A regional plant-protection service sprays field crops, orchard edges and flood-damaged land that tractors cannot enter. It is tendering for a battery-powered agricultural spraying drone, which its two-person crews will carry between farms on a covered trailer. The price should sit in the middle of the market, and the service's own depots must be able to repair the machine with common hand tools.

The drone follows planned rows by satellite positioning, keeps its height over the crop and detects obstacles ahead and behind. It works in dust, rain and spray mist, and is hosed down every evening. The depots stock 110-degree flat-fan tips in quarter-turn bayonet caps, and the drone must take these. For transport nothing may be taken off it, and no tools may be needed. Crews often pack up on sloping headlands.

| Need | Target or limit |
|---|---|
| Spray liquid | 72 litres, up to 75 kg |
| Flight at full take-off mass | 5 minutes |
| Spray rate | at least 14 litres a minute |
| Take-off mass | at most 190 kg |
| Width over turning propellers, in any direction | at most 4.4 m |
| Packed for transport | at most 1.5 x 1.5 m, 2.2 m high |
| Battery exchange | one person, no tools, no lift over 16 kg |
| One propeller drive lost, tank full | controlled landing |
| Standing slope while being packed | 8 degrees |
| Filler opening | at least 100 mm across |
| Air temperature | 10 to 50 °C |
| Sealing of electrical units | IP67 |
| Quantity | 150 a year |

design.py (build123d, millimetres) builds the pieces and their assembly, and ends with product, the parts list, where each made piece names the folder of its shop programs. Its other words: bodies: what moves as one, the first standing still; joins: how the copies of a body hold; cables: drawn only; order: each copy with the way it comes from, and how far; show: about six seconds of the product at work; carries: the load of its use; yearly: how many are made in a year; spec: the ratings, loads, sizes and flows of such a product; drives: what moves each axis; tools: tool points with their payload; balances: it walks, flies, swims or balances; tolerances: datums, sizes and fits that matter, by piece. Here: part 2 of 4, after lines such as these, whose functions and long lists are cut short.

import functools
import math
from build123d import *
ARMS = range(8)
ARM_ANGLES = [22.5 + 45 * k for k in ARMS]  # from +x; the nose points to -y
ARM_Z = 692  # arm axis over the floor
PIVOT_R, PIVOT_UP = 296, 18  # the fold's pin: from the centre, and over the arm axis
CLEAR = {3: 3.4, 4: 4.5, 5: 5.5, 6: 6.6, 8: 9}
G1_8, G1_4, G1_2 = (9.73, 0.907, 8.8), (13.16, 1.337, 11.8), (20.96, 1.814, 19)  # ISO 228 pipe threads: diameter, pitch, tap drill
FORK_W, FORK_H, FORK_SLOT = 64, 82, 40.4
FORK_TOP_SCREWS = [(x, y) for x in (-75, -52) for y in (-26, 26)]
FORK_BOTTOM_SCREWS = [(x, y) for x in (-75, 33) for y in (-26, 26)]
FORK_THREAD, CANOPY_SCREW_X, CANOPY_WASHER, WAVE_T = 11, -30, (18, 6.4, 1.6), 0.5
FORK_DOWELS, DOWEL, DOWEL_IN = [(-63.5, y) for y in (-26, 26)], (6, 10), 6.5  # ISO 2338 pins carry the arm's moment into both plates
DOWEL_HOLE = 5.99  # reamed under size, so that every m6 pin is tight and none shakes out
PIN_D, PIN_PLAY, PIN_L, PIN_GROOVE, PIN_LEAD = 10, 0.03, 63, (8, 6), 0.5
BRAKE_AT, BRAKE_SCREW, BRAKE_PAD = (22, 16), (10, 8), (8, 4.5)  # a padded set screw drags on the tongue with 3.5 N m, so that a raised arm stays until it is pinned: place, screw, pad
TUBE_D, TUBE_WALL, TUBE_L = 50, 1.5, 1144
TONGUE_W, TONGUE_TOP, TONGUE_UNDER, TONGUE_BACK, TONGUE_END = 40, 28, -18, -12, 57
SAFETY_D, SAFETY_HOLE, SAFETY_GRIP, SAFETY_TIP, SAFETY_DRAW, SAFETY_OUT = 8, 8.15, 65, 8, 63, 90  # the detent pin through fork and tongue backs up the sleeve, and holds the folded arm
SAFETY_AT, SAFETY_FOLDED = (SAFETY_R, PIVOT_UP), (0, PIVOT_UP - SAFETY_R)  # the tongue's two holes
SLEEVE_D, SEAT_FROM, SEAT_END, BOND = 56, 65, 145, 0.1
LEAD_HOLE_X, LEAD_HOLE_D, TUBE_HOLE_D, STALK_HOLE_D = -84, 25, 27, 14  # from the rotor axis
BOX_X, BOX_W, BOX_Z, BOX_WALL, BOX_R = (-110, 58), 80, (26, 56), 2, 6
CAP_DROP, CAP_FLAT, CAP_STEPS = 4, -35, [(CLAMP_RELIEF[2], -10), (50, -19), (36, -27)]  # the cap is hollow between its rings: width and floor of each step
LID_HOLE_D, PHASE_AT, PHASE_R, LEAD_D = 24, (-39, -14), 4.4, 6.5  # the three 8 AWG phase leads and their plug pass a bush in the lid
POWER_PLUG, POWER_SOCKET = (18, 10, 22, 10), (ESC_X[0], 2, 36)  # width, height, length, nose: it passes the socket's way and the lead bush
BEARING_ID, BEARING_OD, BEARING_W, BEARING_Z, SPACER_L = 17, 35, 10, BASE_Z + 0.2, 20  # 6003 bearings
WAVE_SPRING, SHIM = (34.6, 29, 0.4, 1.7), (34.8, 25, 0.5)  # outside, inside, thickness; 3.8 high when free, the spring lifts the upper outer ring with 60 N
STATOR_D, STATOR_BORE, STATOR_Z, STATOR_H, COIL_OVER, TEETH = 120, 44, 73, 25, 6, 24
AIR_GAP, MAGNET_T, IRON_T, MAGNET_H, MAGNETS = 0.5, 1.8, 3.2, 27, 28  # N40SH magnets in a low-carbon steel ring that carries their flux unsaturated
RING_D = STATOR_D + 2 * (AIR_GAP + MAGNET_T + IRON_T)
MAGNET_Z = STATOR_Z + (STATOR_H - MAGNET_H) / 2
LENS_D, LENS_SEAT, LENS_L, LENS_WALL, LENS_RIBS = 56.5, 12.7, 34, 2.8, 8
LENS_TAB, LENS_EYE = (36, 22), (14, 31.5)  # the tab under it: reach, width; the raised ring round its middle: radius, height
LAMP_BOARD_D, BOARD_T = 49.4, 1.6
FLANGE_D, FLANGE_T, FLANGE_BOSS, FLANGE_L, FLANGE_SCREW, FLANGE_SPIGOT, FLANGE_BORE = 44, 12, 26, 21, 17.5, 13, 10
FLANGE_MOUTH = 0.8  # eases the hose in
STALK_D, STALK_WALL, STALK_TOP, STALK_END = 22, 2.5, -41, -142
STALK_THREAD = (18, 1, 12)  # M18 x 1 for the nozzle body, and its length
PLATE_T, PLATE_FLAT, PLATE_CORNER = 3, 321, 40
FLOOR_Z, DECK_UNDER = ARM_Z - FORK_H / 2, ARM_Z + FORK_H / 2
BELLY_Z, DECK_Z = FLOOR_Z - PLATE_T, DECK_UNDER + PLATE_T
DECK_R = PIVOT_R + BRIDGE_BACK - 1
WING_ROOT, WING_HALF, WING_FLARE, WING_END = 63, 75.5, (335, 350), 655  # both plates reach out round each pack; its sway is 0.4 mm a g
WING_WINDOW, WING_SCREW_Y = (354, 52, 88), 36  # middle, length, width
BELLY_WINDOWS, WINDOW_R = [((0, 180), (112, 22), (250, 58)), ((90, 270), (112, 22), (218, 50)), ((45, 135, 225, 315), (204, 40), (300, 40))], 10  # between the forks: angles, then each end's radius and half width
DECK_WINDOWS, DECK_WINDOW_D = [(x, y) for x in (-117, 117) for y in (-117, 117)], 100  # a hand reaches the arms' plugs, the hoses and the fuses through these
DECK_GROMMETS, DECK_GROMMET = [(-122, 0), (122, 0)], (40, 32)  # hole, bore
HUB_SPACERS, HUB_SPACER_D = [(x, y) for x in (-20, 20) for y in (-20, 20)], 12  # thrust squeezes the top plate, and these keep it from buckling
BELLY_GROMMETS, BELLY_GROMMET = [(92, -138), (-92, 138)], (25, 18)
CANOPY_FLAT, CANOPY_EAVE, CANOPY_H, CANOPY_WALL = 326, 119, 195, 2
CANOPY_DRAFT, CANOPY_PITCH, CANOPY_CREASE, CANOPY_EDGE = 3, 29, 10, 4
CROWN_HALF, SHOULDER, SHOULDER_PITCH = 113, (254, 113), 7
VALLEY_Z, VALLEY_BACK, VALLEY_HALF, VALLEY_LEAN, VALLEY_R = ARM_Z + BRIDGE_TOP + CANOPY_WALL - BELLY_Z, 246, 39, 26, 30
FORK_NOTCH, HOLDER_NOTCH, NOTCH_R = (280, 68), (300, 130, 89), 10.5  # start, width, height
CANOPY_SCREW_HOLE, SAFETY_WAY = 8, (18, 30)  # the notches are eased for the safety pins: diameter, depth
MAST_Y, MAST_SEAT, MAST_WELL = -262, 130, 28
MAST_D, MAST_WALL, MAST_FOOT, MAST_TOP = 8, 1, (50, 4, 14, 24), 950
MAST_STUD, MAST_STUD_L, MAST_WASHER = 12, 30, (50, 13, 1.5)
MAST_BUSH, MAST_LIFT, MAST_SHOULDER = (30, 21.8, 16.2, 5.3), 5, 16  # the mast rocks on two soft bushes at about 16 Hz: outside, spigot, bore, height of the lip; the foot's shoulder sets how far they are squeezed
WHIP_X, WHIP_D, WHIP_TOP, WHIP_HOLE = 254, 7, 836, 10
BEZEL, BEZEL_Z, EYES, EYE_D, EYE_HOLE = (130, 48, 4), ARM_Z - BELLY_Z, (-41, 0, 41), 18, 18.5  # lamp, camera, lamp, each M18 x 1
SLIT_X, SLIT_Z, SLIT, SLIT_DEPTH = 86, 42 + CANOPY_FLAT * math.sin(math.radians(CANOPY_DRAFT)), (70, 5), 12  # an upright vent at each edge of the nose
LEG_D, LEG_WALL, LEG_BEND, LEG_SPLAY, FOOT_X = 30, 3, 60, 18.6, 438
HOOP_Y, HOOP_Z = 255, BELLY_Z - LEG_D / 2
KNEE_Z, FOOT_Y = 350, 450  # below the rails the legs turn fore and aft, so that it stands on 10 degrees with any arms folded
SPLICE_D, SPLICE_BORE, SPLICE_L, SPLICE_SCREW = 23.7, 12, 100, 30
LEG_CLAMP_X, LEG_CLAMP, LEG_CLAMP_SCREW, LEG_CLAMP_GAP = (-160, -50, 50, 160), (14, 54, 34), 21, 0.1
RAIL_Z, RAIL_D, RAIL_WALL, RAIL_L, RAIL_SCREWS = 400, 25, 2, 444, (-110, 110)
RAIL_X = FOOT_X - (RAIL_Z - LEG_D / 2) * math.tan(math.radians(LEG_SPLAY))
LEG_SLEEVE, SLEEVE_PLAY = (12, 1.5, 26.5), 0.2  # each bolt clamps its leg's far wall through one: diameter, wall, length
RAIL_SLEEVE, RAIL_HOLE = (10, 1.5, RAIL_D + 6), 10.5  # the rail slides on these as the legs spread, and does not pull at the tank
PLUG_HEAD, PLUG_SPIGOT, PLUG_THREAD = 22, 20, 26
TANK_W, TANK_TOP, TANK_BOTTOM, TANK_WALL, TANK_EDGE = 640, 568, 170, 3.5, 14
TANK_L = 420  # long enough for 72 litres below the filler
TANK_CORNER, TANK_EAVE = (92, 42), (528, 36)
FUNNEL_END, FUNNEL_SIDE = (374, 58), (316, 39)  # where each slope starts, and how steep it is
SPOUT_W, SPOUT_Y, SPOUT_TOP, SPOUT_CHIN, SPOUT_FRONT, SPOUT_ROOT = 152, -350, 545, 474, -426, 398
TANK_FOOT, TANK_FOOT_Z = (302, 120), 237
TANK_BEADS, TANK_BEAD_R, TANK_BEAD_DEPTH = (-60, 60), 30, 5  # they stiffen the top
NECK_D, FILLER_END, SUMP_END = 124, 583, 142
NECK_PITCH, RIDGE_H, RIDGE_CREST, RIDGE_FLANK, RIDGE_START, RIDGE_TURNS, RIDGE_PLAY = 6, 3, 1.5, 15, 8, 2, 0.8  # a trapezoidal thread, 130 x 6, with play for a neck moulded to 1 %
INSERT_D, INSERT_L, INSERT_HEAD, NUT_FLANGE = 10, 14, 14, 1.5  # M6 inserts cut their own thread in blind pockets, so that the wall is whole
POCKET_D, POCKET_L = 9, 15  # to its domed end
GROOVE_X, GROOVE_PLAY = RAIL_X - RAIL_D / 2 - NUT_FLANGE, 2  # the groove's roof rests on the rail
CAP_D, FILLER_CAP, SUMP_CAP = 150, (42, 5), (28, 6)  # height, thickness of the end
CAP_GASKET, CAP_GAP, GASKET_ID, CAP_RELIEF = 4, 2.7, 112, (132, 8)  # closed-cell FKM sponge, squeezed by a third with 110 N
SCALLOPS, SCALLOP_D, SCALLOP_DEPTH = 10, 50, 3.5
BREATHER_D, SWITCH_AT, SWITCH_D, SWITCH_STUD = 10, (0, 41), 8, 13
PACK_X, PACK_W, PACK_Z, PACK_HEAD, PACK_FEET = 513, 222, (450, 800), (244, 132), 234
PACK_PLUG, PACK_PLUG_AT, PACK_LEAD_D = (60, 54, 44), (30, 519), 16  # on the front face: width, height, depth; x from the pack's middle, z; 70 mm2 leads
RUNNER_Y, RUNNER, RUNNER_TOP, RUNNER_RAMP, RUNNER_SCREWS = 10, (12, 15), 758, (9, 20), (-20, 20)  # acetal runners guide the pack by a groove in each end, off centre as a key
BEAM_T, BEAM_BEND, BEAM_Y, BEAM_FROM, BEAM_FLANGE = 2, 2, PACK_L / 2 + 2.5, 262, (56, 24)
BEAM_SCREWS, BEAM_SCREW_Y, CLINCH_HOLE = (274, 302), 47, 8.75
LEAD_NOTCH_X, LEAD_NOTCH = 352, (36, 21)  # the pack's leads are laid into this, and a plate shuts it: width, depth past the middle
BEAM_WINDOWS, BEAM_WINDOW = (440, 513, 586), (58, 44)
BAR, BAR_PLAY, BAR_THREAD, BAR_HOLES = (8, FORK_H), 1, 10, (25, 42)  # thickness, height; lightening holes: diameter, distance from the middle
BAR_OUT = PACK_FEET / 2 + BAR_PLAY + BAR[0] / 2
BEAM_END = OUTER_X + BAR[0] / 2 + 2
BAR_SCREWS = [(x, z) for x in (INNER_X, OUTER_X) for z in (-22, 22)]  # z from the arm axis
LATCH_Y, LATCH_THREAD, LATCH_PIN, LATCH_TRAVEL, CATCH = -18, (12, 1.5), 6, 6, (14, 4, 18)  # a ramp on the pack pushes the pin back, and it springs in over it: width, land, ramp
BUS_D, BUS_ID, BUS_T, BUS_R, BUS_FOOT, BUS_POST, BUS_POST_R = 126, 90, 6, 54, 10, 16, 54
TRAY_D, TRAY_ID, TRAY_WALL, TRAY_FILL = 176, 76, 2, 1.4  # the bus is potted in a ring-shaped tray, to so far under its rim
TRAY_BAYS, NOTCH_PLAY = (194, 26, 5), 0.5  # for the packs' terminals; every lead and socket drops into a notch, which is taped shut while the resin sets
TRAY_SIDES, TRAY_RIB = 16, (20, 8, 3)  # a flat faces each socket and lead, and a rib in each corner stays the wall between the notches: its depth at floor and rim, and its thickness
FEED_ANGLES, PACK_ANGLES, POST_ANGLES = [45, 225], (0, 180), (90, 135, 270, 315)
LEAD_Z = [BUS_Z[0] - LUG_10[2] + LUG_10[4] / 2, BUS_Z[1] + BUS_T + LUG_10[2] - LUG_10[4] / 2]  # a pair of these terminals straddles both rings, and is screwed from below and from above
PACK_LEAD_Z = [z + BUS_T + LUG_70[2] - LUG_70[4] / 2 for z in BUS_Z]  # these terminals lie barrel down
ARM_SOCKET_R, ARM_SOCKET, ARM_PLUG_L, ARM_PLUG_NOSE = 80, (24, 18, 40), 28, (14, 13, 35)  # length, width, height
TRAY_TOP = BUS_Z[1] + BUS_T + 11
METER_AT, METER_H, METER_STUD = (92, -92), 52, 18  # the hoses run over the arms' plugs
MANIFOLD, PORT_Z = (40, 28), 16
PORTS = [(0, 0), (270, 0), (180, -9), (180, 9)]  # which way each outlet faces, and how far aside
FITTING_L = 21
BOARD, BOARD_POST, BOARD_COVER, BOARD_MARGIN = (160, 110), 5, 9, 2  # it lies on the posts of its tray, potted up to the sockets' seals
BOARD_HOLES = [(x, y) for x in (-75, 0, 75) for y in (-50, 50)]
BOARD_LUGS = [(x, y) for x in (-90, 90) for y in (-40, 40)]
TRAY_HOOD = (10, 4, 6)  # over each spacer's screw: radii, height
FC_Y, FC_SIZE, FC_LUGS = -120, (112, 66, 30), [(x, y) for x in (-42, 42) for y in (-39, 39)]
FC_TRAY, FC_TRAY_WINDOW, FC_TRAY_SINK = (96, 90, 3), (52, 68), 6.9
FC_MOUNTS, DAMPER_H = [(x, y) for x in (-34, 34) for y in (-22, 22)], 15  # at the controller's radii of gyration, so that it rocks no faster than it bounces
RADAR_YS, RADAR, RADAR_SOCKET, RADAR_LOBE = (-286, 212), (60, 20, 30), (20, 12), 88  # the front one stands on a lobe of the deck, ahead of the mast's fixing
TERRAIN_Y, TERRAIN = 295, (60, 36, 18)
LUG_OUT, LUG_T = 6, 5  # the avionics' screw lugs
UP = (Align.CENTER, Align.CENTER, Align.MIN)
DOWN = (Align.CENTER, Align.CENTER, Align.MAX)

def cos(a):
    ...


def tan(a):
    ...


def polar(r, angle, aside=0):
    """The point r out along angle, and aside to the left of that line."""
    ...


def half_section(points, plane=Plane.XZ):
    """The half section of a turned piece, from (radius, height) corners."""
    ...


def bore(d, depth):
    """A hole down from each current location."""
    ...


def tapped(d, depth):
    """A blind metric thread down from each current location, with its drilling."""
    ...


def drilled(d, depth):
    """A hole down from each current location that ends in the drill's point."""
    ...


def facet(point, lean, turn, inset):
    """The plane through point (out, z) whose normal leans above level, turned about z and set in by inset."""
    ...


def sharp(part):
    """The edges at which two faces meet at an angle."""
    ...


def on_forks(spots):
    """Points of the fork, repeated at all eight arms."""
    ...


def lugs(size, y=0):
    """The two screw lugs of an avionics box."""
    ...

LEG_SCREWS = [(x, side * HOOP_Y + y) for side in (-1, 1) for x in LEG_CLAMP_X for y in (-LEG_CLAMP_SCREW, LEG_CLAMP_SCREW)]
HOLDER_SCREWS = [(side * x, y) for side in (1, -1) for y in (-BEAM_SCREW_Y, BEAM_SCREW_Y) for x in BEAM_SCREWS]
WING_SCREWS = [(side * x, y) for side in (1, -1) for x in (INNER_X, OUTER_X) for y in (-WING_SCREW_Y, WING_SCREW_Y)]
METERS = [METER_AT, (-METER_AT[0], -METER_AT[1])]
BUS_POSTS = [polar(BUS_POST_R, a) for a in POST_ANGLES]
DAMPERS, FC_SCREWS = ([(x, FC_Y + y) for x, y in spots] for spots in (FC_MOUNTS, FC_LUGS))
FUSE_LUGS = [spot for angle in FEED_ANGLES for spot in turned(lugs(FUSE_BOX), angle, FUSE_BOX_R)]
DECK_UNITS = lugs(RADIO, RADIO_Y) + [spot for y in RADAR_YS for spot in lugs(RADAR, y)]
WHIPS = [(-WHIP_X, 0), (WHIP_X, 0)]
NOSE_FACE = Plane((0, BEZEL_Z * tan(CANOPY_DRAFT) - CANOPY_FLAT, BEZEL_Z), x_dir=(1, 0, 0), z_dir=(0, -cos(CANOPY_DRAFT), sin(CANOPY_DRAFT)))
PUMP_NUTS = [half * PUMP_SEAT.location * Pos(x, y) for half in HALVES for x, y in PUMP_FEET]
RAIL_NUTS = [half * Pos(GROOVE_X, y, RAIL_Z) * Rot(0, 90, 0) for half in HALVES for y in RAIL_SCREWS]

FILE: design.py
def dome(radius, base, apex):
    """The arc of a spherical cap."""
    return RadiusArc((radius, base), (0, apex), -(radius**2 + (apex - base) ** 2) / (2 * (apex - base)))


@functools.cache
def lens_room():
    """The lens's inside: a seat for the tube, a step for the lamp board, and the dome."""
    seat, step = TUBE_D / 2 + 0.15, TUBE_D / 2 - 1
    with BuildPart() as room:
        with BuildSketch(Plane.XZ):
            with BuildLine():
                Polyline((0, LENS_L - LENS_WALL), (0, 0), (seat + 0.15, 0), (seat, LENS_SEAT), (step, LENS_SEAT))
                dome(step, LENS_SEAT, LENS_L - LENS_WALL)
            make_face()
        revolve()
        with BuildSketch():  # the tab is cored out
            with Locations((LENS_D / 2, 0)):
                RectangleRounded(LENS_TAB[0] - LENS_D / 2 - LENS_WALL, LENS_TAB[1] - 2 * LENS_WALL, 1.5, align=(Align.MIN, Align.CENTER))
        extrude(amount=LENS_SEAT - 1 - LENS_WALL, taper=1.5)
    return room.part


@functools.cache
def lens_body():
    with BuildPart() as body:
        with BuildSketch(Plane.XZ):
            with BuildLine():
                Polyline((0, LENS_L), (0, 0), (LENS_D / 2, 0), (LENS_D / 2 - 0.4, LENS_SEAT))
                dome(LENS_D / 2 - 0.4, LENS_SEAT, LENS_L)
            make_face()
            Polygon((0, 0), (LENS_EYE[0] + 1, 0), LENS_EYE, (0, LENS_EYE[1]), align=None)
        revolve()
        with BuildSketch():  # grip ribs
            with PolarLocations(LENS_D / 2 + 0.5, LENS_RIBS):
                RectangleRounded(4, 2.6, 1)
            RectangleRounded(LENS_TAB[0], LENS_TAB[1], 4, align=(Align.MIN, Align.CENTER))
        extrude(amount=LENS_SEAT - 1, taper=1.5)
    return body.part


def make_lamp_lens():
    with BuildPart() as lens:
        add(lens_body())
        add(lens_room(), mode=Mode.SUBTRACT)
    return lens.part


def make_lamp_board():
    with BuildPart() as board:
        Cylinder(LAMP_BOARD_D / 2, BOARD_T, align=UP)
    return board.part


FLANGE_OUTSIDE = [(FLANGE_BOSS / 2 - 0.5, CAP_FLAT - FLANGE_L), (FLANGE_BOSS / 2, CAP_FLAT - FLANGE_L + 0.5), (FLANGE_BOSS / 2, CAP_FLAT - FLANGE_T), (FLANGE_D / 2 - 0.5, CAP_FLAT - FLANGE_T), (FLANGE_D / 2, CAP_FLAT - FLANGE_T + 0.5), (FLANGE_D / 2, CAP_FLAT),
                  ((STALK_HOLE_D - 0.1) / 2, CAP_FLAT), ((STALK_HOLE_D - 0.1) / 2, CAP_FLAT + FLANGE_SPIGOT - 0.5), (STALK_HOLE_D / 2 - 0.55, CAP_FLAT + FLANGE_SPIGOT)]
FLANGE_INSIDE = [(FLANGE_BORE / 2, CAP_FLAT + FLANGE_SPIGOT), (FLANGE_BORE / 2, STALK_TOP), ((STALK_D + BOND) / 2, STALK_TOP), ((STALK_D + BOND) / 2, CAP_FLAT - FLANGE_L + 0.4), (STALK_D / 2 + 0.45, CAP_FLAT - FLANGE_L)]


def make_stalk_flange():
    with BuildPart() as flange:
        revolve(half_section(FLANGE_OUTSIDE + FLANGE_INSIDE))
        with Locations((-FLANGE_SCREW, 0, CAP_FLAT), (FLANGE_SCREW, 0, CAP_FLAT)):
            bore(CLEAR[4], FLANGE_T)
        chamfer(flange.faces().sort_by(Axis.Z)[-1].inner_wires().edges(), FLANGE_MOUTH)
    return flange.part


def plain_tube(d, wall, length):
    with BuildPart() as tube:
        Cylinder(d / 2, length, align=UP)
        Hole(d / 2 - wall)
    return tube.part


def make_stalk():
    with BuildPart() as stalk:
        add(plain_tube(STALK_D, STALK_WALL, STALK_TOP - STALK_END))
        with Locations(Rot(180, 0, 0)):
            bore(STALK_THREAD[0], STALK_THREAD[2] + 2)
    return stalk.part


# ================================================================ the hub
BELLY_HOLES = [(CLEAR[6], on_forks(FORK_BOTTOM_SCREWS) + LEG_SCREWS + HOLDER_SCREWS + HUB_SPACERS), (CLEAR[4], BUS_POSTS + WING_SCREWS), (BELLY_GROMMET[0], BELLY_GROMMETS), (METER_STUD + 0.5, METERS), (12, [(0, TERRAIN_Y)])]
BELLY_THREADS = [(3, lugs(TERRAIN, TERRAIN_Y) + FUSE_LUGS)]
DOWEL_HOLES = [(DOWEL_HOLE, on_forks(FORK_DOWELS))]
DECK_HOLES = [(CLEAR[6], on_forks(FORK_TOP_SCREWS) + HOLDER_SCREWS + HUB_SPACERS + WHIPS), (CLEAR[4], WING_SCREWS), (DECK_GROMMET[0], DECK_GROMMETS), (DECK_WINDOW_D, DECK_WINDOWS)]
DECK_THREADS = [(3, BOARD_LUGS + DAMPERS + DECK_UNITS)]


def wings():
    """A frame round each pack, screwed to the holder's bars."""
    quarter, opening = [(WING_FLARE[0], WING_ROOT), (WING_FLARE[1], WING_HALF), (WING_END, WING_HALF)], 2 * BAR_OUT - BAR[0]
    half = quarter + [(x, -y) for x, y in quarter[::-1]]
    with BuildSketch() as frames:
        Polygon(*[(x, -y) for x, y in half], *[(-x, y) for x, y in half], align=None)
        fillet(frames.vertices(), WINDOW_R)
        with Locations((-PACK_X, 0), (PACK_X, 0)):
            RectangleRounded(opening, 2 * BEAM_Y, 2.5, mode=Mode.SUBTRACT)
            with Locations((0, RUNNER_Y)):  # the runners pass here
                Rectangle(opening + 2, RUNNER[1] + 2, mode=Mode.SUBTRACT)
        with PolarLocations(WING_WINDOW[0], 2):
            RectangleRounded(*WING_WINDOW[1:], WINDOW_R, mode=Mode.SUBTRACT)
    return frames.sketch


def belly_windows():
    with BuildSketch() as windows:
        for angles, inner, outer in BELLY_WINDOWS:
            for angle in angles:
                Polygon(*[polar(r, angle, side * half) for (r, half), side in ((inner, -1), (outer, -1), (outer, 1), (inner, 1))], align=None)
        fillet(windows.vertices(), WINDOW_R)
    return windows.sketch


def make_bottom_plate():
    with BuildPart() as plate:
        with BuildSketch() as outline:
            RegularPolygon(PLATE_FLAT, 8, major_radius=False, rotation=22.5)
            fillet(outline.vertices(), PLATE_CORNER)
            add(wings())
            add(belly_windows(), mode=Mode.SUBTRACT)
            for d, spots in BELLY_HOLES + BELLY_THREADS + DOWEL_HOLES:
                with Locations(spots):
                    Circle(d / 2, mode=Mode.SUBTRACT)
        extrude(amount=PLATE_T)
    return plate.part


def make_top_plate():
    with BuildPart() as plate:
        with BuildSketch():
            Polygon(*[polar(DECK_R, angle, aside) for angle in ARM_ANGLES for aside in (-FORK_W / 2 - 2, FORK_W / 2 + 2)], align=None)
            add(wings())
            RectangleRounded(RADAR_LOBE, RADAR[1] / 2 - RADAR_YS[0], 4, align=(Align.CENTER, Align.MAX))
            for d, spots in DECK_HOLES + DECK_THREADS + DOWEL_HOLES:
                with Locations(spots):
                    Circle(d / 2, mode=Mode.SUBTRACT)
        extrude(amount=PLATE_T)
    return plate.part


def make_hub_spacer():
    with BuildPart() as spacer:
        Cylinder(HUB_SPACER_D / 2, FORK_H, align=UP)
        chamfer(spacer.edges().filter_by(GeomType.CIRCLE), 0.5)
        with Locations(Pos(0, 0, FORK_H), Rot(180, 0, 0)):
            tapped(6, FORK_THREAD)
    return spacer.part


@functools.cache
def canopy_body(inset, below=0):
    """The canopy as a solid, set in from its outside by inset and reaching below its rim."""
    far = 400
    with BuildPart() as valley:  # an arm folds up into this
        with Locations((0, 0, VALLEY_Z - inset)):
            Box(2 * far, 200, CANOPY_H, align=UP)
        split(bisect_by=facet((-VALLEY_BACK, VALLEY_Z), -VALLEY_LEAN, 180, -inset), keep=Keep.BOTTOM)
        for turn in (90, 270):
            split(bisect_by=facet((VALLEY_HALF, VALLEY_Z), -CANOPY_DRAFT, turn, -inset), keep=Keep.BOTTOM)
        fillet([e for e in valley.edges() if e.center().X < VALLEY_BACK and abs(e.tangent_at().Z) > 0.5], VALLEY_R + inset)
        fillet([e for e in valley.faces().sort_by(Axis.Z)[0].edges() if e.center().X < far - 1], CANOPY_EDGE + inset)
    with BuildPart() as body:
        with BuildSketch(Plane.XZ):  # crown and shoulders
            Polygon((0, -50), (far, -50), (far, SHOULDER[1] - (far - SHOULDER[0]) * tan(SHOULDER_PITCH)), SHOULDER, (CROWN_HALF, CANOPY_H), (0, CANOPY_H), align=None)
            mirror(about=Plane.YZ)
            if inset:
                offset(amount=-inset, kind=Kind.INTERSECTION)
        extrude(amount=far, both=True)
        split(bisect_by=Plane.XY.offset(-below), keep=Keep.TOP)
        for turn in range(0, 360, 45):  # eight walls, and roofs over all but the two side ones
            split(bisect_by=facet((CANOPY_FLAT, 0), CANOPY_DRAFT, turn, inset), keep=Keep.BOTTOM)
            if turn % 180:
                split(bisect_by=facet((CANOPY_FLAT - CANOPY_EAVE * tan(CANOPY_DRAFT), CANOPY_EAVE), 90 - CANOPY_PITCH, turn, inset), keep=Keep.BOTTOM)
        fillet([e for e in body.edges().filter_by(Axis.Y) if abs(abs(e.center().X) - SHOULDER[0]) < 5], 2 * CANOPY_CREASE + inset)
        fillet([e for e in sharp(body.part) if e.center().Z > 1], CANOPY_CREASE - inset)
        with PolarLocations(0, len(ARMS), ARM_ANGLES[0]):
            add(valley.part, mode=Mode.SUBTRACT)
        with Locations((0, MAST_Y, MAST_SEAT - inset)):  # a level well for the mast
            Cone(MAST_WELL + inset, MAST_WELL + inset + 5, 60, align=UP, mode=Mode.SUBTRACT)
        fillet([e for e in body.edges().filter_by(GeomType.CIRCLE) if abs(e.radius - MAST_WELL - inset) < 0.01], 1 + inset)
        fillet([e for e in sharp(body.part) if e.center().Z > 1], CANOPY_EDGE - inset)
    return body.part


SAFETY_WAYS = [Rot(0, 0, angle) * Pos(PIVOT_R + SAFETY_AT[0], side * FORK_W / 2, ARM_Z - BELLY_Z + SAFETY_AT[1]) * Rot(90 * side, 0, 0) for angle in ARM_ANGLES for side in (-1, 1)]
CANOPY_HOLES = [(CANOPY_SCREW_HOLE, [(x, y, VALLEY_Z) for x, y in on_forks([(CANOPY_SCREW_X, 0)])]), (MAST_BUSH[1] + 0.2, [(0, MAST_Y, MAST_SEAT)]), (WHIP_HOLE, [(x, y, SHOULDER[1] + 4) for x, y in WHIPS])]


def make_canopy():
    with BuildPart() as canopy:
        add(canopy_body(0))
        add(canopy_body(CANOPY_WALL, 5), mode=Mode.SUBTRACT)
        with BuildSketch():  # the forks come out here
            with PolarLocations(FORK_NOTCH[0] + 50, len(ARMS), ARM_ANGLES[0]):
                RectangleRounded(100, FORK_NOTCH[1], NOTCH_R)
        extrude(amount=VALLEY_Z + 1, mode=Mode.SUBTRACT)
        with PolarLocations(HOLDER_NOTCH[0] + 25, 2):
            Box(50, HOLDER_NOTCH[1], HOLDER_NOTCH[2], align=UP, mode=Mode.SUBTRACT)
        for d, spots in CANOPY_HOLES:
            with Locations(spots):
                bore(d, 10)
        with Locations([NOSE_FACE.location * Pos(x, 0, 1) for x in EYES]):
            bore(EYE_HOLE, 5)
        with Locations(SAFETY_WAYS):
            bore(*SAFETY_WAY)
        with BuildSketch(Plane.XZ.rotated((CANOPY_DRAFT, 0, 0)).offset(CANOPY_FLAT)):  # square to the tail, on which it stands to be slit
            with Locations((-SLIT_X, SLIT_Z), (SLIT_X, SLIT_Z)):
                SlotOverall(*SLIT, rotation=90)
        extrude(amount=-SLIT_DEPTH, mode=Mode.SUBTRACT)
    return canopy.part


def make_nose_bezel():
    with BuildPart() as bezel:
        with BuildSketch():
            SlotOverall(*BEZEL[:2])
            with Locations([(x, 0) for x in EYES]):
                Circle(EYE_HOLE / 2, mode=Mode.SUBTRACT)
        extrude(amount=BEZEL[2])
    return bezel.part


FOOT_STEP = 2 * MAST_LIFT + CANOPY_WALL  # the washer is clamped on this shoulder
FOOT_OUTSIDE = [(MAST_STUD / 2 - 0.7, -MAST_STUD_L), (MAST_STUD / 2, 0.7 - MAST_STUD_L), (MAST_STUD / 2, -FOOT_STEP), (MAST_SHOULDER / 2, -FOOT_STEP), (MAST_SHOULDER / 2, 0), (MAST_FOOT[0] / 2, 0), (MAST_FOOT[0] / 2, MAST_FOOT[1] / 2), (MAST_FOOT[2] / 2 + 1, MAST_FOOT[1] + 3), (MAST_FOOT[2] / 2 - 1, MAST_FOOT[3])]
FOOT_INSIDE = [((MAST_D + BOND) / 2, MAST_FOOT[3]), ((MAST_D + BOND) / 2, MAST_FOOT[1]), (MAST_D / 2 - MAST_WALL, MAST_FOOT[1]), (MAST_D / 2 - MAST_WALL, -MAST_STUD_L)]
FOOT_RELIEF = (10.4, 1.85)
MAST_Z = BELLY_Z + MAST_SEAT + MAST_LIFT + MAST_FOOT[1]


def make_mast_foot():
    with BuildPart() as foot:
        revolve(half_section(FOOT_OUTSIDE + FOOT_INSIDE))
        with BuildSketch(Plane.XY.offset(-FOOT_STEP)):  # relief of the M12 x 1 thread
            Circle(MAST_STUD / 2 + 1)
            Circle(FOOT_RELIEF[0] / 2, mode=Mode.SUBTRACT)
        extrude(amount=-FOOT_RELIEF[1], mode=Mode.SUBTRACT)
    return foot.part


def make_mast_bush():
    """One of two: its lip lies on the canopy, and its spigot centres it in the hole."""
    outside, spigot, inside, high = MAST_BUSH
    with BuildPart() as bush:
        revolve(half_section([(inside / 2, -CANOPY_WALL / 2), (spigot / 2, -CANOPY_WALL / 2), (spigot / 2, 0), (outside / 2, 0), (outside / 2, high), (inside / 2, high)]))
    return bush.part


def make_mast():
    return plain_tube(MAST_D, MAST_WALL, MAST_TOP - MAST_Z)


def lead_notch(grow=0):
    """Open to the web's edge."""
    width, depth = LEAD_NOTCH
    with BuildSketch() as notch:
        with Locations((0, FORK_H - depth)):
            SlotOverall(2 * (FORK_H + grow), width + 2 * grow, rotation=90)
    return notch.sketch


def beam_web():
    """The flat part of a beam, beyond its flanges."""
    with BuildSketch() as web:
        with Locations((BEAM_FROM + BEAM_FLANGE[0], 0)):
            Rectangle(BEAM_END - BEAM_FROM - BEAM_FLANGE[0], FORK_H, align=(Align.MIN, Align.CENTER))
        with Locations([(BEAM_FROM + BEAM_FLANGE[0] + BEAM_T, side * FORK_H / 2) for side in (-1, 1)]):  # bend reliefs
            SlotCenterToCenter(2 * (BEAM_BEND + BEAM_T), 2 * BEAM_T, rotation=90, mode=Mode.SUBTRACT)
        with Locations(BAR_SCREWS):
            Circle(CLEAR[4] / 2, mode=Mode.SUBTRACT)
        with Locations([(x, 0) for x in BEAM_WINDOWS]):
            SlotOverall(*BEAM_WINDOW, mode=Mode.SUBTRACT)
        with Locations((LEAD_NOTCH_X, 0)):
            add(lead_notch(), mode=Mode.SUBTRACT)
    return web.sketch

def make_holder_beam():
    """x as in the product; the web's inner face lies on y = 0, and the flanges point to +y."""
    with BuildPart() as beam:
        with BuildSketch(Plane.YZ.offset(BEAM_FROM)) as channel:
            with Locations((-BEAM_T, 0)):
                Rectangle(BEAM_FLANGE[1] + BEAM_T, FORK_H, align=(Align.MIN, Align.CENTER))
            Rectangle(BEAM_FLANGE[1], FORK_H - 2 * BEAM_T, align=(Align.MIN, Align.CENTER), mode=Mode.SUBTRACT)
            fillet(channel.vertices().group_by(Axis.X)[1], BEAM_BEND)
            fillet(channel.vertices().group_by(Axis.X)[0], BEAM_BEND + BEAM_T)
        extrude(amount=BEAM_FLANGE[0])
        extrude(Plane.XZ * beam_web(), BEAM_T, dir=(0, -1, 0))
        with Locations([(x, BEAM_Y - BEAM_SCREW_Y, FORK_H / 2) for x in BEAM_SCREWS]):
            bore(CLINCH_HOLE, FORK_H)  # for M6 clinch nuts
    return beam.part


BAR_ENDS = [Pos(0, side * BEAM_Y, z) * Rot(-90 * side, 0, 0) for x, z in BAR_SCREWS[:2] for side in (-1, 1)]
BAR_EDGES = [Rot(turn, 0, 0) * Pos(0, y, BAR[1] / 2) for turn in (0, 180) for y in (-WING_SCREW_Y, WING_SCREW_Y)]


def make_inner_bar():
    """About its middle; turned over, it serves the other holder."""
    with BuildPart() as bar:
        Box(BAR[0], 2 * BEAM_Y, BAR[1])
        with Locations(BAR_ENDS + BAR_EDGES):
            tapped(4, BAR_THREAD)
        with Locations([Pos(BAR[0] / 2, side * BAR_HOLES[1], 0) * Rot(0, 90, 0) for side in (-1, 1)]):
            bore(BAR_HOLES[0], BAR[0])
        with Locations([Pos(BAR[0] / 2, RUNNER_Y, z) * Rot(0, 90, 0) for z in RUNNER_SCREWS]):
            bore(CLEAR[4], BAR[0])
    return bar.part


def make_outer_bar():
    with BuildPart() as bar:
        add(make_inner_bar())
        with Locations(Pos(BAR[0] / 2, LATCH_Y, 0) * Rot(0, 90, 0)):
            bore(LATCH_THREAD[0], BAR[0])
    return bar.part


def make_pack_runner():
    """Flat as it is cut: x from its back toward the pack, y upward from the bar's middle."""
    top = RUNNER_TOP - ARM_Z
    with BuildPart() as runner:
        with BuildSketch():
            Polygon((0, -BAR[1] / 2), (RUNNER[0] - 2, -BAR[1] / 2), (RUNNER[0], 4 - BAR[1] / 2), (RUNNER[0], top - RUNNER_RAMP[1]), (RUNNER[0] - RUNNER_RAMP[0], top), (0, top), align=None)
        extrude(amount=RUNNER[1])
        with Locations([Pos(RUNNER[0], y, RUNNER[1] / 2) * Rot(0, 90, 0) for y in RUNNER_SCREWS]):
            bore(4, RUNNER[0])
    return runner.part


BUS_THREADS = [(6, [polar(BUS_R, a) for a in ARM_ANGLES + FEED_ANGLES]), (8, [polar(BUS_R, a) for a in PACK_ANGLES])]


def make_busbar():
    with BuildPart() as bar:
        with BuildSketch():
            Circle(BUS_D / 2)
            Circle(BUS_ID / 2, mode=Mode.SUBTRACT)
            for d, spots in BUS_THREADS + [(CLEAR[4], BUS_POSTS)]:
                with Locations(spots):
                    Circle(d / 2, mode=Mode.SUBTRACT)
        extrude(amount=BUS_T)
    return bar.part


def bus_room(inset):
    """The tray's plan, set in by inset."""
    with BuildSketch() as room:
        RegularPolygon(TRAY_D / 2 - inset, TRAY_SIDES, major_radius=False, rotation=180 / TRAY_SIDES)
        RectangleRounded(TRAY_BAYS[0] - 2 * inset, TRAY_BAYS[1] - 2 * inset, TRAY_BAYS[2] - inset)
        RegularPolygon(TRAY_ID / 2 + inset, TRAY_SIDES, major_radius=False, rotation=180 / TRAY_SIDES, mode=Mode.SUBTRACT)
    return room.sketch


def tray_ribs():
    corner, high = (TRAY_D / 2 - TRAY_WALL) / cos(180 / TRAY_SIDES), TRAY_TOP - FLOOR_Z
    with BuildPart() as rib:
        extrude(half_section([(corner - TRAY_RIB[0], 0), (corner + 1, 0), (corner + 1, high), (corner - TRAY_RIB[1], high)]), TRAY_RIB[2] / 2, both=True)
    return [Rot(0, 0, (k + 0.5) * 360 / TRAY_SIDES) * rib.part for k in range(TRAY_SIDES)]


def make_bus_tray():
    high, wall = TRAY_TOP - FLOOR_Z, TRAY_D / 2 - 3 * TRAY_WALL
    with BuildPart() as tray:
        extrude(bus_room(0), high)
        extrude(Pos(0, 0, TRAY_WALL) * bus_room(TRAY_WALL), high, dir=(0, 0, 1), mode=Mode.SUBTRACT)
        add(tray_ribs())
        with Locations((0, 0, (sum(LEAD_Z) - ARM_SOCKET[2]) / 2 - FLOOR_Z - 0.2)), PolarLocations(TRAY_D / 2, len(ARMS), ARM_ANGLES[0]):  # notches for the arms' sockets
            Box(20, ARM_SOCKET[1] + NOTCH_PLAY, high, align=UP, mode=Mode.SUBTRACT)
        for d, angles, z in ((LEAD_D, FEED_ANGLES, LEAD_Z[0]), (PACK_LEAD_D, PACK_ANGLES, PACK_LEAD_Z[0])):  # and for the leads
            for angle in angles:
                with BuildSketch(Plane.YZ.rotated((0, 0, angle)).offset(wall)):
                    with Locations((0, z - FLOOR_Z + high / 2)):
                        SlotCenterToCenter(high, d + 2 * NOTCH_PLAY, rotation=90)
                extrude(amount=TRAY_BAYS[0] / 2 - wall, mode=Mode.SUBTRACT)
        with Locations([(x, y, TRAY_WALL) for x, y in BUS_POSTS]):
            bore(CLEAR[4], TRAY_WALL)
    return tray.part


def make_controller_tray():
    with BuildPart() as tray:
        with BuildSketch():
            RectangleRounded(*FC_TRAY[:2], 6)
            RectangleRounded(*FC_TRAY_WINDOW, 8, mode=Mode.SUBTRACT)
            with Locations(FC_LUGS):
                Circle(1.5, mode=Mode.SUBTRACT)
        extrude(amount=FC_TRAY[2])
        with Locations([(x, y, FC_TRAY[2]) for x, y in FC_MOUNTS]):
            CounterSinkHole(CLEAR[3] / 2, FC_TRAY_SINK / 2, counter_sink_angle=90)  # for ISO 10642 M3
    return tray.part


PORT_PLACES = [Pos(*polar(MANIFOLD[0] / 2, angle, aside), PORT_Z) * Rot(0, 0, angle) * Rot(0, 90, 0) for angle, aside in PORTS]
PORT_DEPTHS, PORT_THREAD, INLET_THREAD, INLET_DEPTH = (19, 32, 19, 19), 8, 9, 19  # the second port is the gallery that feeds the others


def make_manifold():
    with BuildPart() as block:
        Box(MANIFOLD[0], MANIFOLD[0], MANIFOLD[1], align=UP)
        for place, depth in zip(PORT_PLACES, PORT_DEPTHS):
            with Locations(place):
                bore(G1_8[0], PORT_THREAD)
                drilled(G1_8[2], depth)
        with Locations(Rot(180, 0, 0)):
            bore(G1_4[0], INLET_THREAD)
            drilled(G1_4[2], INLET_DEPTH)
    return block.part


def make_power_board():
    with BuildPart() as board:
        with BuildSketch():
            RectangleRounded(*BOARD, 4)
            with Locations(BOARD_HOLES):
                Circle(1.6, mode=Mode.SUBTRACT)
        extrude(amount=BOARD_T)
    return board.part


BOARD_ROOM = [size + 2 * BOARD_MARGIN for size in BOARD]
BOARD_FILL = TRAY_WALL + BOARD_POST + BOARD_T + BOARD_COVER


def make_board_tray():
    with BuildPart() as tray:
        with BuildSketch():
            RectangleRounded(*[size + 2 * TRAY_WALL for size in BOARD_ROOM], 6 + TRAY_WALL)
        extrude(amount=BOARD_FILL + TRAY_FILL)
        with BuildSketch():  # its screw lugs
            with Locations(sorted({(0, y) for x, y in BOARD_LUGS})):
                SlotCenterToCenter(2 * BOARD_LUGS[-1][0], 12)
            with Locations(BOARD_LUGS):
                Circle(CLEAR[3] / 2, mode=Mode.SUBTRACT)
        extrude(amount=LUG_T)
        with BuildSketch(Plane.XY.offset(TRAY_WALL)):
            RectangleRounded(*BOARD_ROOM, 6)
        extrude(amount=BOARD_FILL, mode=Mode.SUBTRACT)
        with Locations([(x, y, TRAY_WALL) for x, y in BOARD_HOLES]):  # posts, with pegs that locate the board
            Cone(6, 3.5, BOARD_POST, align=UP)
            Cylinder(1.3, BOARD_POST + BOARD_T, align=UP)
        with Locations(HUB_SPACERS):  # hollows over the spacers' screws
            Cone(*TRAY_HOOD, align=UP)
            Cone(7, 3, 4, align=UP, mode=Mode.SUBTRACT)
    return tray.part


# ================================================================ landing gear and tank
HOOP_X, KNEE_X = (FOOT_X - (z - LEG_D / 2) * tan(LEG_SPLAY) for z in (HOOP_Z, KNEE_Z))
SKID_GAP = 1
FRAME_HALF = [(HOOP_X, -HOOP_Y, HOOP_Z), (KNEE_X, -HOOP_Y, KNEE_Z), (FOOT_X, -FOOT_Y, LEG_D / 2), (FOOT_X, -SKID_GAP / 2, LEG_D / 2)]
FRAME_PATH = [(-x, y, z) for x, y, z in FRAME_HALF[::-1]] + FRAME_HALF


def make_landing_frame():
    """A hoop whose legs turn in as half of each skid."""
    with BuildPart() as frame:
        with BuildLine():
            FilletPolyline(*FRAME_PATH, radius=LEG_BEND)
        with BuildSketch(Plane(FRAME_PATH[0], z_dir=(0, -1, 0))):
            Circle(LEG_D / 2)
            Circle(LEG_D / 2 - LEG_WALL, mode=Mode.SUBTRACT)
        sweep()
        with Locations([Pos(side * RAIL_X, -HOOP_Y - LEG_D, RAIL_Z) * Rot(90, 0, 0) for side in (-1, 1)]):
            bore(CLEAR[8], 2 * LEG_D)
            bore(LEG_SLEEVE[0] + SLEEVE_PLAY, LEG_D)
        with Locations([(side * FOOT_X, -SPLICE_SCREW, LEG_D) for side in (-1, 1)]):
            bore(CLEAR[6], LEG_D / 2)
    return frame.part


SPLICE_OUTSIDE = [(SPLICE_D / 2 - 1, -SPLICE_L / 2), (SPLICE_D / 2, 1 - SPLICE_L / 2), (SPLICE_D / 2, SPLICE_L / 2 - 1), (SPLICE_D / 2 - 1, SPLICE_L / 2)]


def make_skid_splice():
    with BuildPart() as splice:
        revolve(half_section([(SPLICE_BORE / 2, -SPLICE_L / 2), *SPLICE_OUTSIDE, (SPLICE_BORE / 2, SPLICE_L / 2)]))
        with Locations([Pos(0, LEG_D / 2, z) * Rot(-90, 0, 0) for z in (-SPLICE_SCREW, SPLICE_SCREW)]):
            bore(6, LEG_D / 2)
    return splice.part


LEG_CLAMP_TOP = LEG_D / 2 - LEG_CLAMP_GAP


def leg_clamp_section():
    with BuildSketch() as section:
        with Locations((0, LEG_CLAMP_TOP)):
            Rectangle(*LEG_CLAMP[1:], align=(Align.CENTER, Align.MAX))
        fillet(section.vertices().group_by(Axis.Y)[0], LEG_CLAMP[2] - LEG_CLAMP_TOP)
        with Locations((0, LEG_D / 2)):
            SlotCenterToCenter(LEG_D, LEG_D, rotation=90, mode=Mode.SUBTRACT)
    return section.sketch


def make_leg_clamp():
    """The hoop runs along x through the origin."""
    with BuildPart() as clamp:
        extrude(Plane.YZ * leg_clamp_section(), LEG_CLAMP[0] / 2, both=True)
        with Locations((0, -LEG_CLAMP_SCREW, LEG_CLAMP_TOP), (0, LEG_CLAMP_SCREW, LEG_CLAMP_TOP)):
            tapped(6, FORK_THREAD)
    return clamp.part


def make_tank_rail():
    with BuildPart() as rail:
        Cylinder(RAIL_D / 2, RAIL_L)
        Hole(RAIL_D / 2 - RAIL_WALL)
        with Locations([Pos(RAIL_D, 0, z) * Rot(0, 90, 0) for z in RAIL_SCREWS]):
            bore(RAIL_HOLE, 2 * RAIL_D)
    return rail.part


def make_leg_sleeve():
    return plain_tube(*LEG_SLEEVE)


def make_rail_sleeve():
    return plain_tube(*RAIL_SLEEVE)


def sleeve_seat(tube_d, wall, sleeve):
    """How far past a tube's axis a sleeve's rim meets the far wall."""
    return math.sqrt((tube_d / 2 - wall) ** 2 - (sleeve[0] / 2) ** 2)


PLUG_D = RAIL_D - 2 * RAIL_WALL - 0.3
PLUG_OUTSIDE = [(PLUG_D / 2 - 1, -PLUG_SPIGOT), (PLUG_D / 2, 1 - PLUG_SPIGOT), (PLUG_D / 2, 0), (RAIL_D / 2, 0), (RAIL_D / 2, PLUG_HEAD)]
PLUG_SADDLE = HOOP_Y - RAIL_L / 2  # the leg's axis


def make_rail_end():
    with BuildPart() as plug:
        revolve(half_section([(0, -PLUG_SPIGOT), *PLUG_OUTSIDE, (0, PLUG_HEAD)]))
        with Locations((0, 0, PLUG_SADDLE)):
            Cylinder(LEG_D / 2, 2 * RAIL_D, rotation=(90, 0, 0), mode=Mode.SUBTRACT)
        with Locations((0, 0, PLUG_HEAD)):
            tapped(8, PLUG_THREAD)
    return plug.part


def thread_turn(crest_r, crest, depth):
    """One right-hand turn of the necks' thread, from z = 0 on +x: its crest's radius and width, and how far it reaches in."""
    root = crest + 2 * depth * tan(RIDGE_FLANK)
    with BuildPart() as turn:
        with BuildLine():
            Helix(NECK_PITCH, NECK_PITCH, crest_r)
        sweep(half_section([(crest_r - depth, -root / 2), (crest_r, -crest / 2), (crest_r, crest / 2), (crest_r - depth, root / 2)]), is_frenet=True)
    return turn.part


NECK_ENDS = [Pos(0, SPOUT_Y, FILLER_END) * Rot(180, 0, 0), Pos(0, 0, SUMP_END)]  # z runs into the tank


@functools.cache
def tank_body(inset, past=0):
    """The tank as a solid, set in from its outside by inset, with both necks longer by past."""
    with BuildPart() as spout:
        with BuildSketch(Plane.YZ):
            Polygon((-TANK_L / 3, SPOUT_TOP), (SPOUT_FRONT, SPOUT_TOP), (SPOUT_FRONT, SPOUT_CHIN), (-TANK_L / 2, SPOUT_ROOT), (-TANK_L / 3, SPOUT_ROOT), align=None)
            if inset:
                offset(amount=-inset, kind=Kind.INTERSECTION)
        extrude(amount=SPOUT_W / 2 - inset, both=True)
        fillet(spout.edges(), TANK_EDGE / 2 - inset)
    with BuildPart() as feet:
        with Locations((0, 0, TANK_FOOT_Z + inset)):
            Box(2 * (TANK_FOOT[0] - inset), TANK_FOOT[1] - 2 * inset, 110, align=UP)
        fillet(feet.edges(), TANK_EDGE / 2 - inset)
    with BuildPart() as body:
        with BuildSketch(Plane.XY.offset(TANK_BOTTOM + inset)):
            quarter = [(TANK_W / 2, TANK_L / 2 - TANK_CORNER[1]), (TANK_W / 2 - TANK_CORNER[0], TANK_L / 2)]
            half = quarter + [(-x, y) for x, y in quarter[::-1]]
            Polygon(*half, *[(-x, -y) for x, y in half], align=None)
            if inset:
                offset(amount=-inset, kind=Kind.INTERSECTION)
        extrude(amount=TANK_TOP - TANK_BOTTOM - 2 * inset)
        for wall in body.faces().filter_by(Plane.XY, reverse=True):  # a bevel round the top
            out = wall.normal_at()
            split(bisect_by=facet((wall.center().dot(out) + inset, TANK_EAVE[0]), TANK_EAVE[1], math.degrees(math.atan2(out.Y, out.X)), inset), keep=Keep.BOTTOM)
        for turn in (0, 180):  # the funnel
            split(bisect_by=facet((TANK_W / 2, FUNNEL_SIDE[0]), FUNNEL_SIDE[1] - 90, turn, inset), keep=Keep.BOTTOM)
            split(bisect_by=facet((TANK_L / 2, FUNNEL_END[0]), FUNNEL_END[1] - 90, turn + 90, inset), keep=Keep.BOTTOM)
        fillet(body.edges(), TANK_EDGE - inset)
        add([spout.part, feet.part])
        with Locations((0, SPOUT_Y, SPOUT_TOP - 10)):
            Cylinder(NECK_D / 2 - inset, FILLER_END + past - SPOUT_TOP + 10, align=UP)
        with Locations((0, 0, TANK_BOTTOM + 10)):
            Cylinder(NECK_D / 2 - inset, TANK_BOTTOM + 10 - SUMP_END + past, align=DOWN)
        fillet([e for e in sharp(body.part) if SUMP_END + 1 < e.center().Z < FILLER_END - 1], 2 + inset)
        with BuildSketch(Plane.XZ):  # grooves for the rails
            with Locations([(side * (GROOVE_X + 50), RAIL_Z - GROOVE_PLAY / 2) for side in (1, -1)]):
                RectangleRounded(100 + 2 * inset, RAIL_D + GROOVE_PLAY + 2 * inset, 4 + inset)
        extrude(amount=TANK_L, both=True, mode=Mode.SUBTRACT)
        with BuildSketch(Plane.YZ):
            with Locations([(y, TANK_TOP - TANK_BEAD_DEPTH + TANK_BEAD_R) for y in TANK_BEADS]):
                Circle(TANK_BEAD_R + inset)
        extrude(amount=TANK_W, both=True, mode=Mode.SUBTRACT)
        fillet([e for e in sharp(body.part) if SUMP_END + 1 < e.center().Z < FILLER_END - 1], 6 - inset)
    return body.part


def threaded_tank(past=0):
    """The tank's outside, with the threads on its necks."""
    with BuildPart() as body:
        add(tank_body(0, past))
        with Locations(NECK_ENDS), Locations([(0, 0, RIDGE_START + k * NECK_PITCH) for k in range(RIDGE_TURNS)]):
            add(thread_turn(NECK_D / 2 + RIDGE_H, RIDGE_CREST, RIDGE_H + 0.5))
    return body.part


def insert_pocket(wall=0):
    """A pin of the mould, or the boss that the wall makes round it."""
    with BuildPart() as pocket:
        Cylinder(POCKET_D / 2 + wall, POCKET_L, align=DOWN)
        with Locations((0, 0, -POCKET_L)):
            Sphere(POCKET_D / 2 + wall)
        if wall:
            with Locations((0, 0, 1 - wall)):
                Cone(POCKET_D / 2 + wall, POCKET_D / 2 + wall + 2.5, 2.5, align=DOWN)
    return pocket.part


def make_tank():
    with BuildPart() as tank:
        add(threaded_tank())
        add(tank_body(TANK_WALL, 5), mode=Mode.SUBTRACT)
        with Locations(PUMP_NUTS + RAIL_NUTS):
            add(insert_pocket(TANK_WALL))
            add(insert_pocket(), mode=Mode.SUBTRACT)
    return tank.part


CAP_BORE, GROOVE_TIP = NECK_D + 2 * RIDGE_PLAY, RIDGE_CREST + RIDGE_PLAY
GROOVE_START = CAP_GAP + RIDGE_START - 0.58  # from the inside of the cap's end; the gasket keeps the flanks on the tank's side together
FILLER_PORTS, SUMP_PORTS = [(BREATHER_D, (0, 0))], [(21.5, (0, 0)), (SWITCH_D + 0.5, SWITCH_AT)]


def cap_profile(height, end):
    """Outside and inside of a tank cap that opens upward, its end's outer face on z = 0."""
    return [(CAP_D / 2 - 2, 0), (CAP_D / 2, 2), (CAP_D / 2, height - 1), (CAP_D / 2 - 1, height)], [(CAP_BORE / 2 + 0.5, height), (CAP_BORE / 2, height - 0.5), (CAP_BORE / 2, end)]


def tank_cap(height, end, holes):
    outside, inside = cap_profile(height, end)
    with BuildPart() as cap:
        revolve(half_section([(0, 0), *outside, *inside, (0, end)]))
        with Locations((0, 0, end + CAP_RELIEF[1])):
            bore(*CAP_RELIEF)
        groove = thread_turn(CAP_BORE / 2 + RIDGE_H, GROOVE_TIP, RIDGE_H + 0.5)
        for k in range(-1, math.ceil((height - end - GROOVE_START) / NECK_PITCH) + 1):
            add(Pos(0, 0, end + GROOVE_START + k * NECK_PITCH) * groove, mode=Mode.SUBTRACT)
        with Locations((0, 0, height)), PolarLocations(CAP_D / 2 - SCALLOP_DEPTH + SCALLOP_D / 2, SCALLOPS, 180 / SCALLOPS):
            bore(SCALLOP_D, height)
        for d, (x, y) in holes:
            with Locations((x, y, end)):
                bore(d, end)
    return cap.part


def make_filler_cap():
    return tank_cap(*FILLER_CAP, FILLER_PORTS)


def make_sump_cap():
    return tank_cap(*SUMP_CAP, SUMP_PORTS)


def ring(outer, inner, thick):
    with BuildPart() as part:
        Cylinder(outer / 2, thick, align=UP)
        Hole(inner / 2)
    return part.part


def make_cap_gasket():
    return ring(CAP_RELIEF[0] - 0.4, GASKET_ID, CAP_GASKET)


# ================================================================ standard parts
def socket_screw(d, length, head, key):
    """A screw with a hexagon socket: head is its half section over the bearing face."""
    tip, top = min(0.12 * d, 0.6), head[-1][1]
    with BuildPart() as screw:
        revolve(half_section([(0, -length), (d / 2 - tip, -length), (d / 2, tip - length), *head, (0, top)]))
        with BuildSketch(Plane.XY.offset(top)):
            RegularPolygon(key / 2, 6, major_radius=False)
        extrude(amount=-0.55 * key - 0.2, mode=Mode.SUBTRACT)
    return screw.part


def cap_screw(d, length):
    """ISO 4762"""
    head, key = {3: (5.5, 2.5), 4: (7, 3), 5: (8.5, 4)}[d]
    return socket_screw(d, length, [(d / 2, 0), (head / 2, 0), (head / 2, 0.9 * d), (head / 2 - 0.1 * d, d)], key)


def button_screw(d, length):
    """ISO 7380"""
    head, key, high = {4: (7.6, 2.5, 2.2), 6: (10.5, 4, 3.3), 8: (14, 5, 4.4), 10: (17.5, 6, 5.5)}[d]
    tip = min(0.12 * d, 0.6)
    with BuildPart() as screw:
        with BuildSketch(Plane.XZ):
            with BuildLine():
                Polyline((0.62 * key, high), (0, high), (0, -length), (d / 2 - tip, -length), (d / 2, tip - length), (d / 2, 0), (head / 2, 0), (head / 2, 0.15 * high))
                RadiusArc((head / 2, 0.15 * high), (0.62 * key, high), -0.55 * head)
            make_face()
        revolve()
        with BuildSketch(Plane.XY.offset(high)):
            RegularPolygon(key / 2, 6, major_radius=False)
        extrude(amount=-0.6 * high, mode=Mode.SUBTRACT)
    return screw.part


def make_tray_screw():
    """ISO 10642 M3 x 6"""
    return socket_screw(3, 6, [(1.5, -1.86), (3.36, 0)], 2)


def make_set_screw():
    """ISO 4026 M5 x 6"""
    return socket_screw(5, TONGUE_TOP - PIVOT_UP - PIN_GROOVE[0] / 2, [(2.5, 0)], 2.5)


def make_wave_spring():
    """Three waves, at its working height."""
    outer, inner, thick, high = WAVE_SPRING
    rims = [Edge.make_spline([(*polar(d / 2, angle), (high - thick) / 2 * (1 + cos(3 * angle))) for angle in range(0, 360, 10)], periodic=True) for d in (inner, outer)]
    with BuildPart() as spring:
        extrude(Face.make_surface_from_curves(*rims), thick, dir=(0, 0, 1))
    return spring.part


def hex_nut(d, flats, high, collar=0):
    with BuildPart() as nut:
        with BuildSketch():
            RegularPolygon(flats / 2, 6, major_radius=False)
        extrude(amount=high)
        if collar:
            Cylinder(flats / 2 - 0.3, high + collar, align=UP)
        Hole(d / 2)
    return nut.part


def make_dowel():
    """ISO 2338"""
    with BuildPart() as pin:
        Cylinder(DOWEL[0] / 2, DOWEL[1], align=UP)
        chamfer(pin.edges().filter_by(GeomType.CIRCLE), 0.6)
    return pin.part


def make_safety_pin():
    """Its shoulder seats on z = 0. The ring swings, and a sprung ball near the tip keeps the pin in"""
    r, tip = SAFETY_D / 2, -SAFETY_GRIP - SAFETY_TIP
    with BuildPart() as pin:
        revolve(half_section([(0, tip), (r - 1.2, tip), (r, tip + 2), (r, 0), (r + 2, 0), (r + 2, 3), (r, 3), (r, 18), (0, 18)]))
        with Locations(Pos(0, 0, 27) * Rot(0, 90, 0)):
            Torus(11.75, 0.75)
    return pin.part


def make_brake_screw():
    return socket_screw(*BRAKE_SCREW, [(BRAKE_SCREW[0] / 2, 0)], 5)


def make_brake_pad():
    """Unloaded, on the screw's tip."""
    with BuildPart() as pad:
        with Locations((0, 0, -BRAKE_SCREW[1])):
            Cylinder(BRAKE_PAD[0] / 2, BRAKE_PAD[1], align=DOWN)
    return pad.part


def make_clinch_nut():
    with BuildPart() as nut:
        revolve(half_section([(3, -0.9), (4.37, -0.9), (4.37, 0), (5.5, 0), (5.5, 4), (3, 4)]))
    return nut.part


def make_tank_insert():
    with BuildPart() as insert:
        Cylinder(INSERT_D / 2, INSERT_L, align=DOWN)
        with BuildSketch():
            RegularPolygon(INSERT_HEAD / 2, 6, major_radius=False)
        extrude(amount=NUT_FLANGE)
        with Locations((0, 0, NUT_FLANGE)):
            bore(6, NUT_FLANGE + INSERT_L)
    return insert.part


def hex_post(d, flats, high, stud):
    """A male-female standoff."""
    with BuildPart() as post:
        with BuildSketch():
            RegularPolygon(flats / 2, 6, major_radius=False)
        extrude(amount=high)
        Cylinder(d / 2, stud, align=DOWN)
        with Locations((0, 0, high)):
            bore(d, 2 * d)
    return post.part


def o_ring(inner, cord):
    with BuildPart() as seal:
        Torus((inner + cord) / 2, cord / 2)
    return seal.part


BALL_PITCH, BALL_D, RACE_D = 26, 4.8, 5  # the 6003's balls and the groove they run in


def make_bearing_outer():
    """The outer ring with its shields and the track of its balls."""
    with BuildPart() as outer:
        revolve(half_section([(11.5, 0.3), (15.3, 0.3), (15.3, 0), (BEARING_OD / 2, 0), (BEARING_OD / 2, BEARING_W), (15.3, BEARING_W), (15.3, BEARING_W - 0.3), (11.5, BEARING_W - 0.3)]))
        with Locations((0, 0, BEARING_W / 2)):
            Torus(BALL_PITCH / 2, BALL_D / 2)
    return outer.part


def make_bearing_inner():
    with BuildPart() as inner:
        add(ring(22.8, BEARING_ID, BEARING_W))
        with Locations((0, 0, BEARING_W / 2)):
            Torus(BALL_PITCH / 2, RACE_D / 2, mode=Mode.SUBTRACT)
    return inner.part


def grommet(hole, inside):
    rim = 0.56 * hole
    with BuildPart() as part:
        revolve(half_section([(inside / 2, -2), (rim, -2), (rim, 0), (hole / 2, 0), (hole / 2, PLATE_T), (rim, PLATE_T), (rim, PLATE_T + 2), (inside / 2, PLATE_T + 2)]))
    return part.part


def make_edge_guard():
    """A rubber channel along a beam's notch; the web lies from z = 0 up."""
    with BuildPart() as guard:
        with BuildSketch(Plane.XY.offset(-1.5)):
            add(lead_notch(3))
            add(lead_notch(-2), mode=Mode.SUBTRACT)
            Rectangle(FORK_H, FORK_H - 1, mode=Mode.INTERSECT)
        extrude(amount=BEAM_T + 3)
        with BuildSketch():
            add(lead_notch(4))
            add(lead_notch(), mode=Mode.SUBTRACT)
        extrude(amount=BEAM_T, mode=Mode.SUBTRACT)
    return guard.part


def make_lead_bush():
    """Its flange lies on z = 0; the slit closes as it goes in, and its barb springs out under the wall."""
    r, under = LEAD_HOLE_D / 2, -BOX_WALL - 0.2
    with BuildPart() as bush:
        revolve(half_section([(r - 1.5, 1.5), (r + 1.5, 1.5), (r + 1.5, 0), (r - 0.05, 0), (r - 0.05, under), (r + 0.5, under), (r - 0.3, under - 3), (r - 0.3, -9), (r - 1.5, -9)]))
        Box(4, LEAD_HOLE_D, 20, align=(Align.CENTER, Align.MIN, Align.CENTER), mode=Mode.SUBTRACT)
    return bush.part


def ring_terminal(hole, width, thick, length, tube, barrel):
    with BuildPart() as lug:
        with BuildSketch():
            Circle(width / 2)
            Rectangle(length - barrel - width / 2 + 1, tube - 1, align=(Align.MIN, Align.CENTER))
            Circle(hole / 2, mode=Mode.SUBTRACT)
        extrude(amount=thick)
        with BuildSketch(Plane.YZ.offset(length - width / 2)):
            with Locations((0, tube / 2)):
                Circle(tube / 2)
        extrude(amount=-barrel)
    return lug.part


def make_push_fitting():
    with BuildPart() as fitting:
        revolve(half_section([(3, -6), (G1_8[0] / 2, -6), (G1_8[0] / 2, 0), (6.9, 0), (6.9, 18.5), (5, 18.5), (5, 19.6), (6, 19.6), (6, FITTING_L), (4.1, FITTING_L), (4.1, 6), (3, 6)]))
        with BuildSketch():
            RegularPolygon(7, 6, major_radius=False)
            Circle(4.1, mode=Mode.SUBTRACT)
        extrude(amount=5)
    return fitting.part


def make_damper():
    with BuildPart() as damper:
        revolve(half_section([(0, -5), (1.5, -5), (1.5, 0), (6, 0), (6, DAMPER_H), (1.5, DAMPER_H), (1.5, DAMPER_H - 4), (0, DAMPER_H - 4)]))
    return damper.part


def make_latch_body():
    with BuildPart() as body:
        Cylinder(LATCH_THREAD[0] / 2, BAR[0], align=DOWN)
        with BuildSketch():
            RegularPolygon(7, 6, major_radius=False)
        extrude(amount=7)
        Hole(LATCH_PIN / 2 + 0.03)
    return body.part


def make_latch_pin():
    tip = -BAR[0] - LATCH_TRAVEL
    with BuildPart() as pin:
        revolve(half_section([(0, tip), (LATCH_PIN / 2 - 0.5, tip), (LATCH_PIN / 2, tip + 0.5), (LATCH_PIN / 2, 7.3), (7.7, 7.3), (7.7, 15), (12.5, 22), (12.5, 26), (8, 31.3), (0, 31.3)]))
    return pin.part


# ================================================================ bought units
def make_stator():
    """Laminations, windings and their aluminium spider"""
    yoke, shoe = STATOR_D / 2 - 20, STATOR_D / 2 - 2
    with BuildPart() as stator:
        with BuildSketch(Plane.XY.offset(STATOR_Z)):
            Circle(STATOR_D / 2)
            Circle(shoe, mode=Mode.SUBTRACT)
            with PolarLocations(shoe, TEETH, 180 / TEETH):
                Rectangle(6, 2.5, mode=Mode.SUBTRACT)
            Circle(yoke + 1)
            Circle(STATOR_BORE / 2, mode=Mode.SUBTRACT)
            with PolarLocations(STATOR_BORE / 2 + 8, 8):
                Circle(5, mode=Mode.SUBTRACT)
        extrude(amount=STATOR_H)
        with Locations((0, 0, STATOR_Z + STATOR_H / 2)), PolarLocations((yoke + shoe) / 2 + 0.2, TEETH):
            Box(shoe - yoke, 9.6, STATOR_H + 2 * COIL_OVER)
    return stator.part


def make_magnet_ring():
    with BuildPart() as rotor:
        with BuildSketch(Plane.XY.offset(MAGNET_Z)):
            Circle(RING_D / 2)
            Circle(STATOR_D / 2 + AIR_GAP, mode=Mode.SUBTRACT)
            with PolarLocations(STATOR_D / 2 + AIR_GAP, MAGNETS):  # the gaps between the magnets
                Rectangle(2 * MAGNET_T, 2.5, mode=Mode.SUBTRACT)
        extrude(amount=MAGNET_H)
    return rotor.part


def round_nose(plug, grip=0):
    """The section of a round plug's nose, with the flat that keys it; x runs into the socket."""
    with BuildSketch(Plane.YZ) as nose:
        Circle((plug[2] + grip) / 2)
        with Locations((0, 0.4 * plug[2])):
            Rectangle(plug[2], plug[2], align=(Align.CENTER, Align.MIN), mode=Mode.SUBTRACT)
    return nose.sketch


def power_nose(grip=0):
    """Round on one side and square on the other, as a key."""
    with BuildSketch() as nose:
        RectangleRounded(POWER_PLUG[0] - 3 + grip, POWER_PLUG[1] - 3 + grip, 3)
        Rectangle((POWER_PLUG[0] - 3 + grip) / 2, POWER_PLUG[1] - 3 + grip, align=(Align.MIN, Align.CENTER))
    return Plane.YZ * nose.sketch
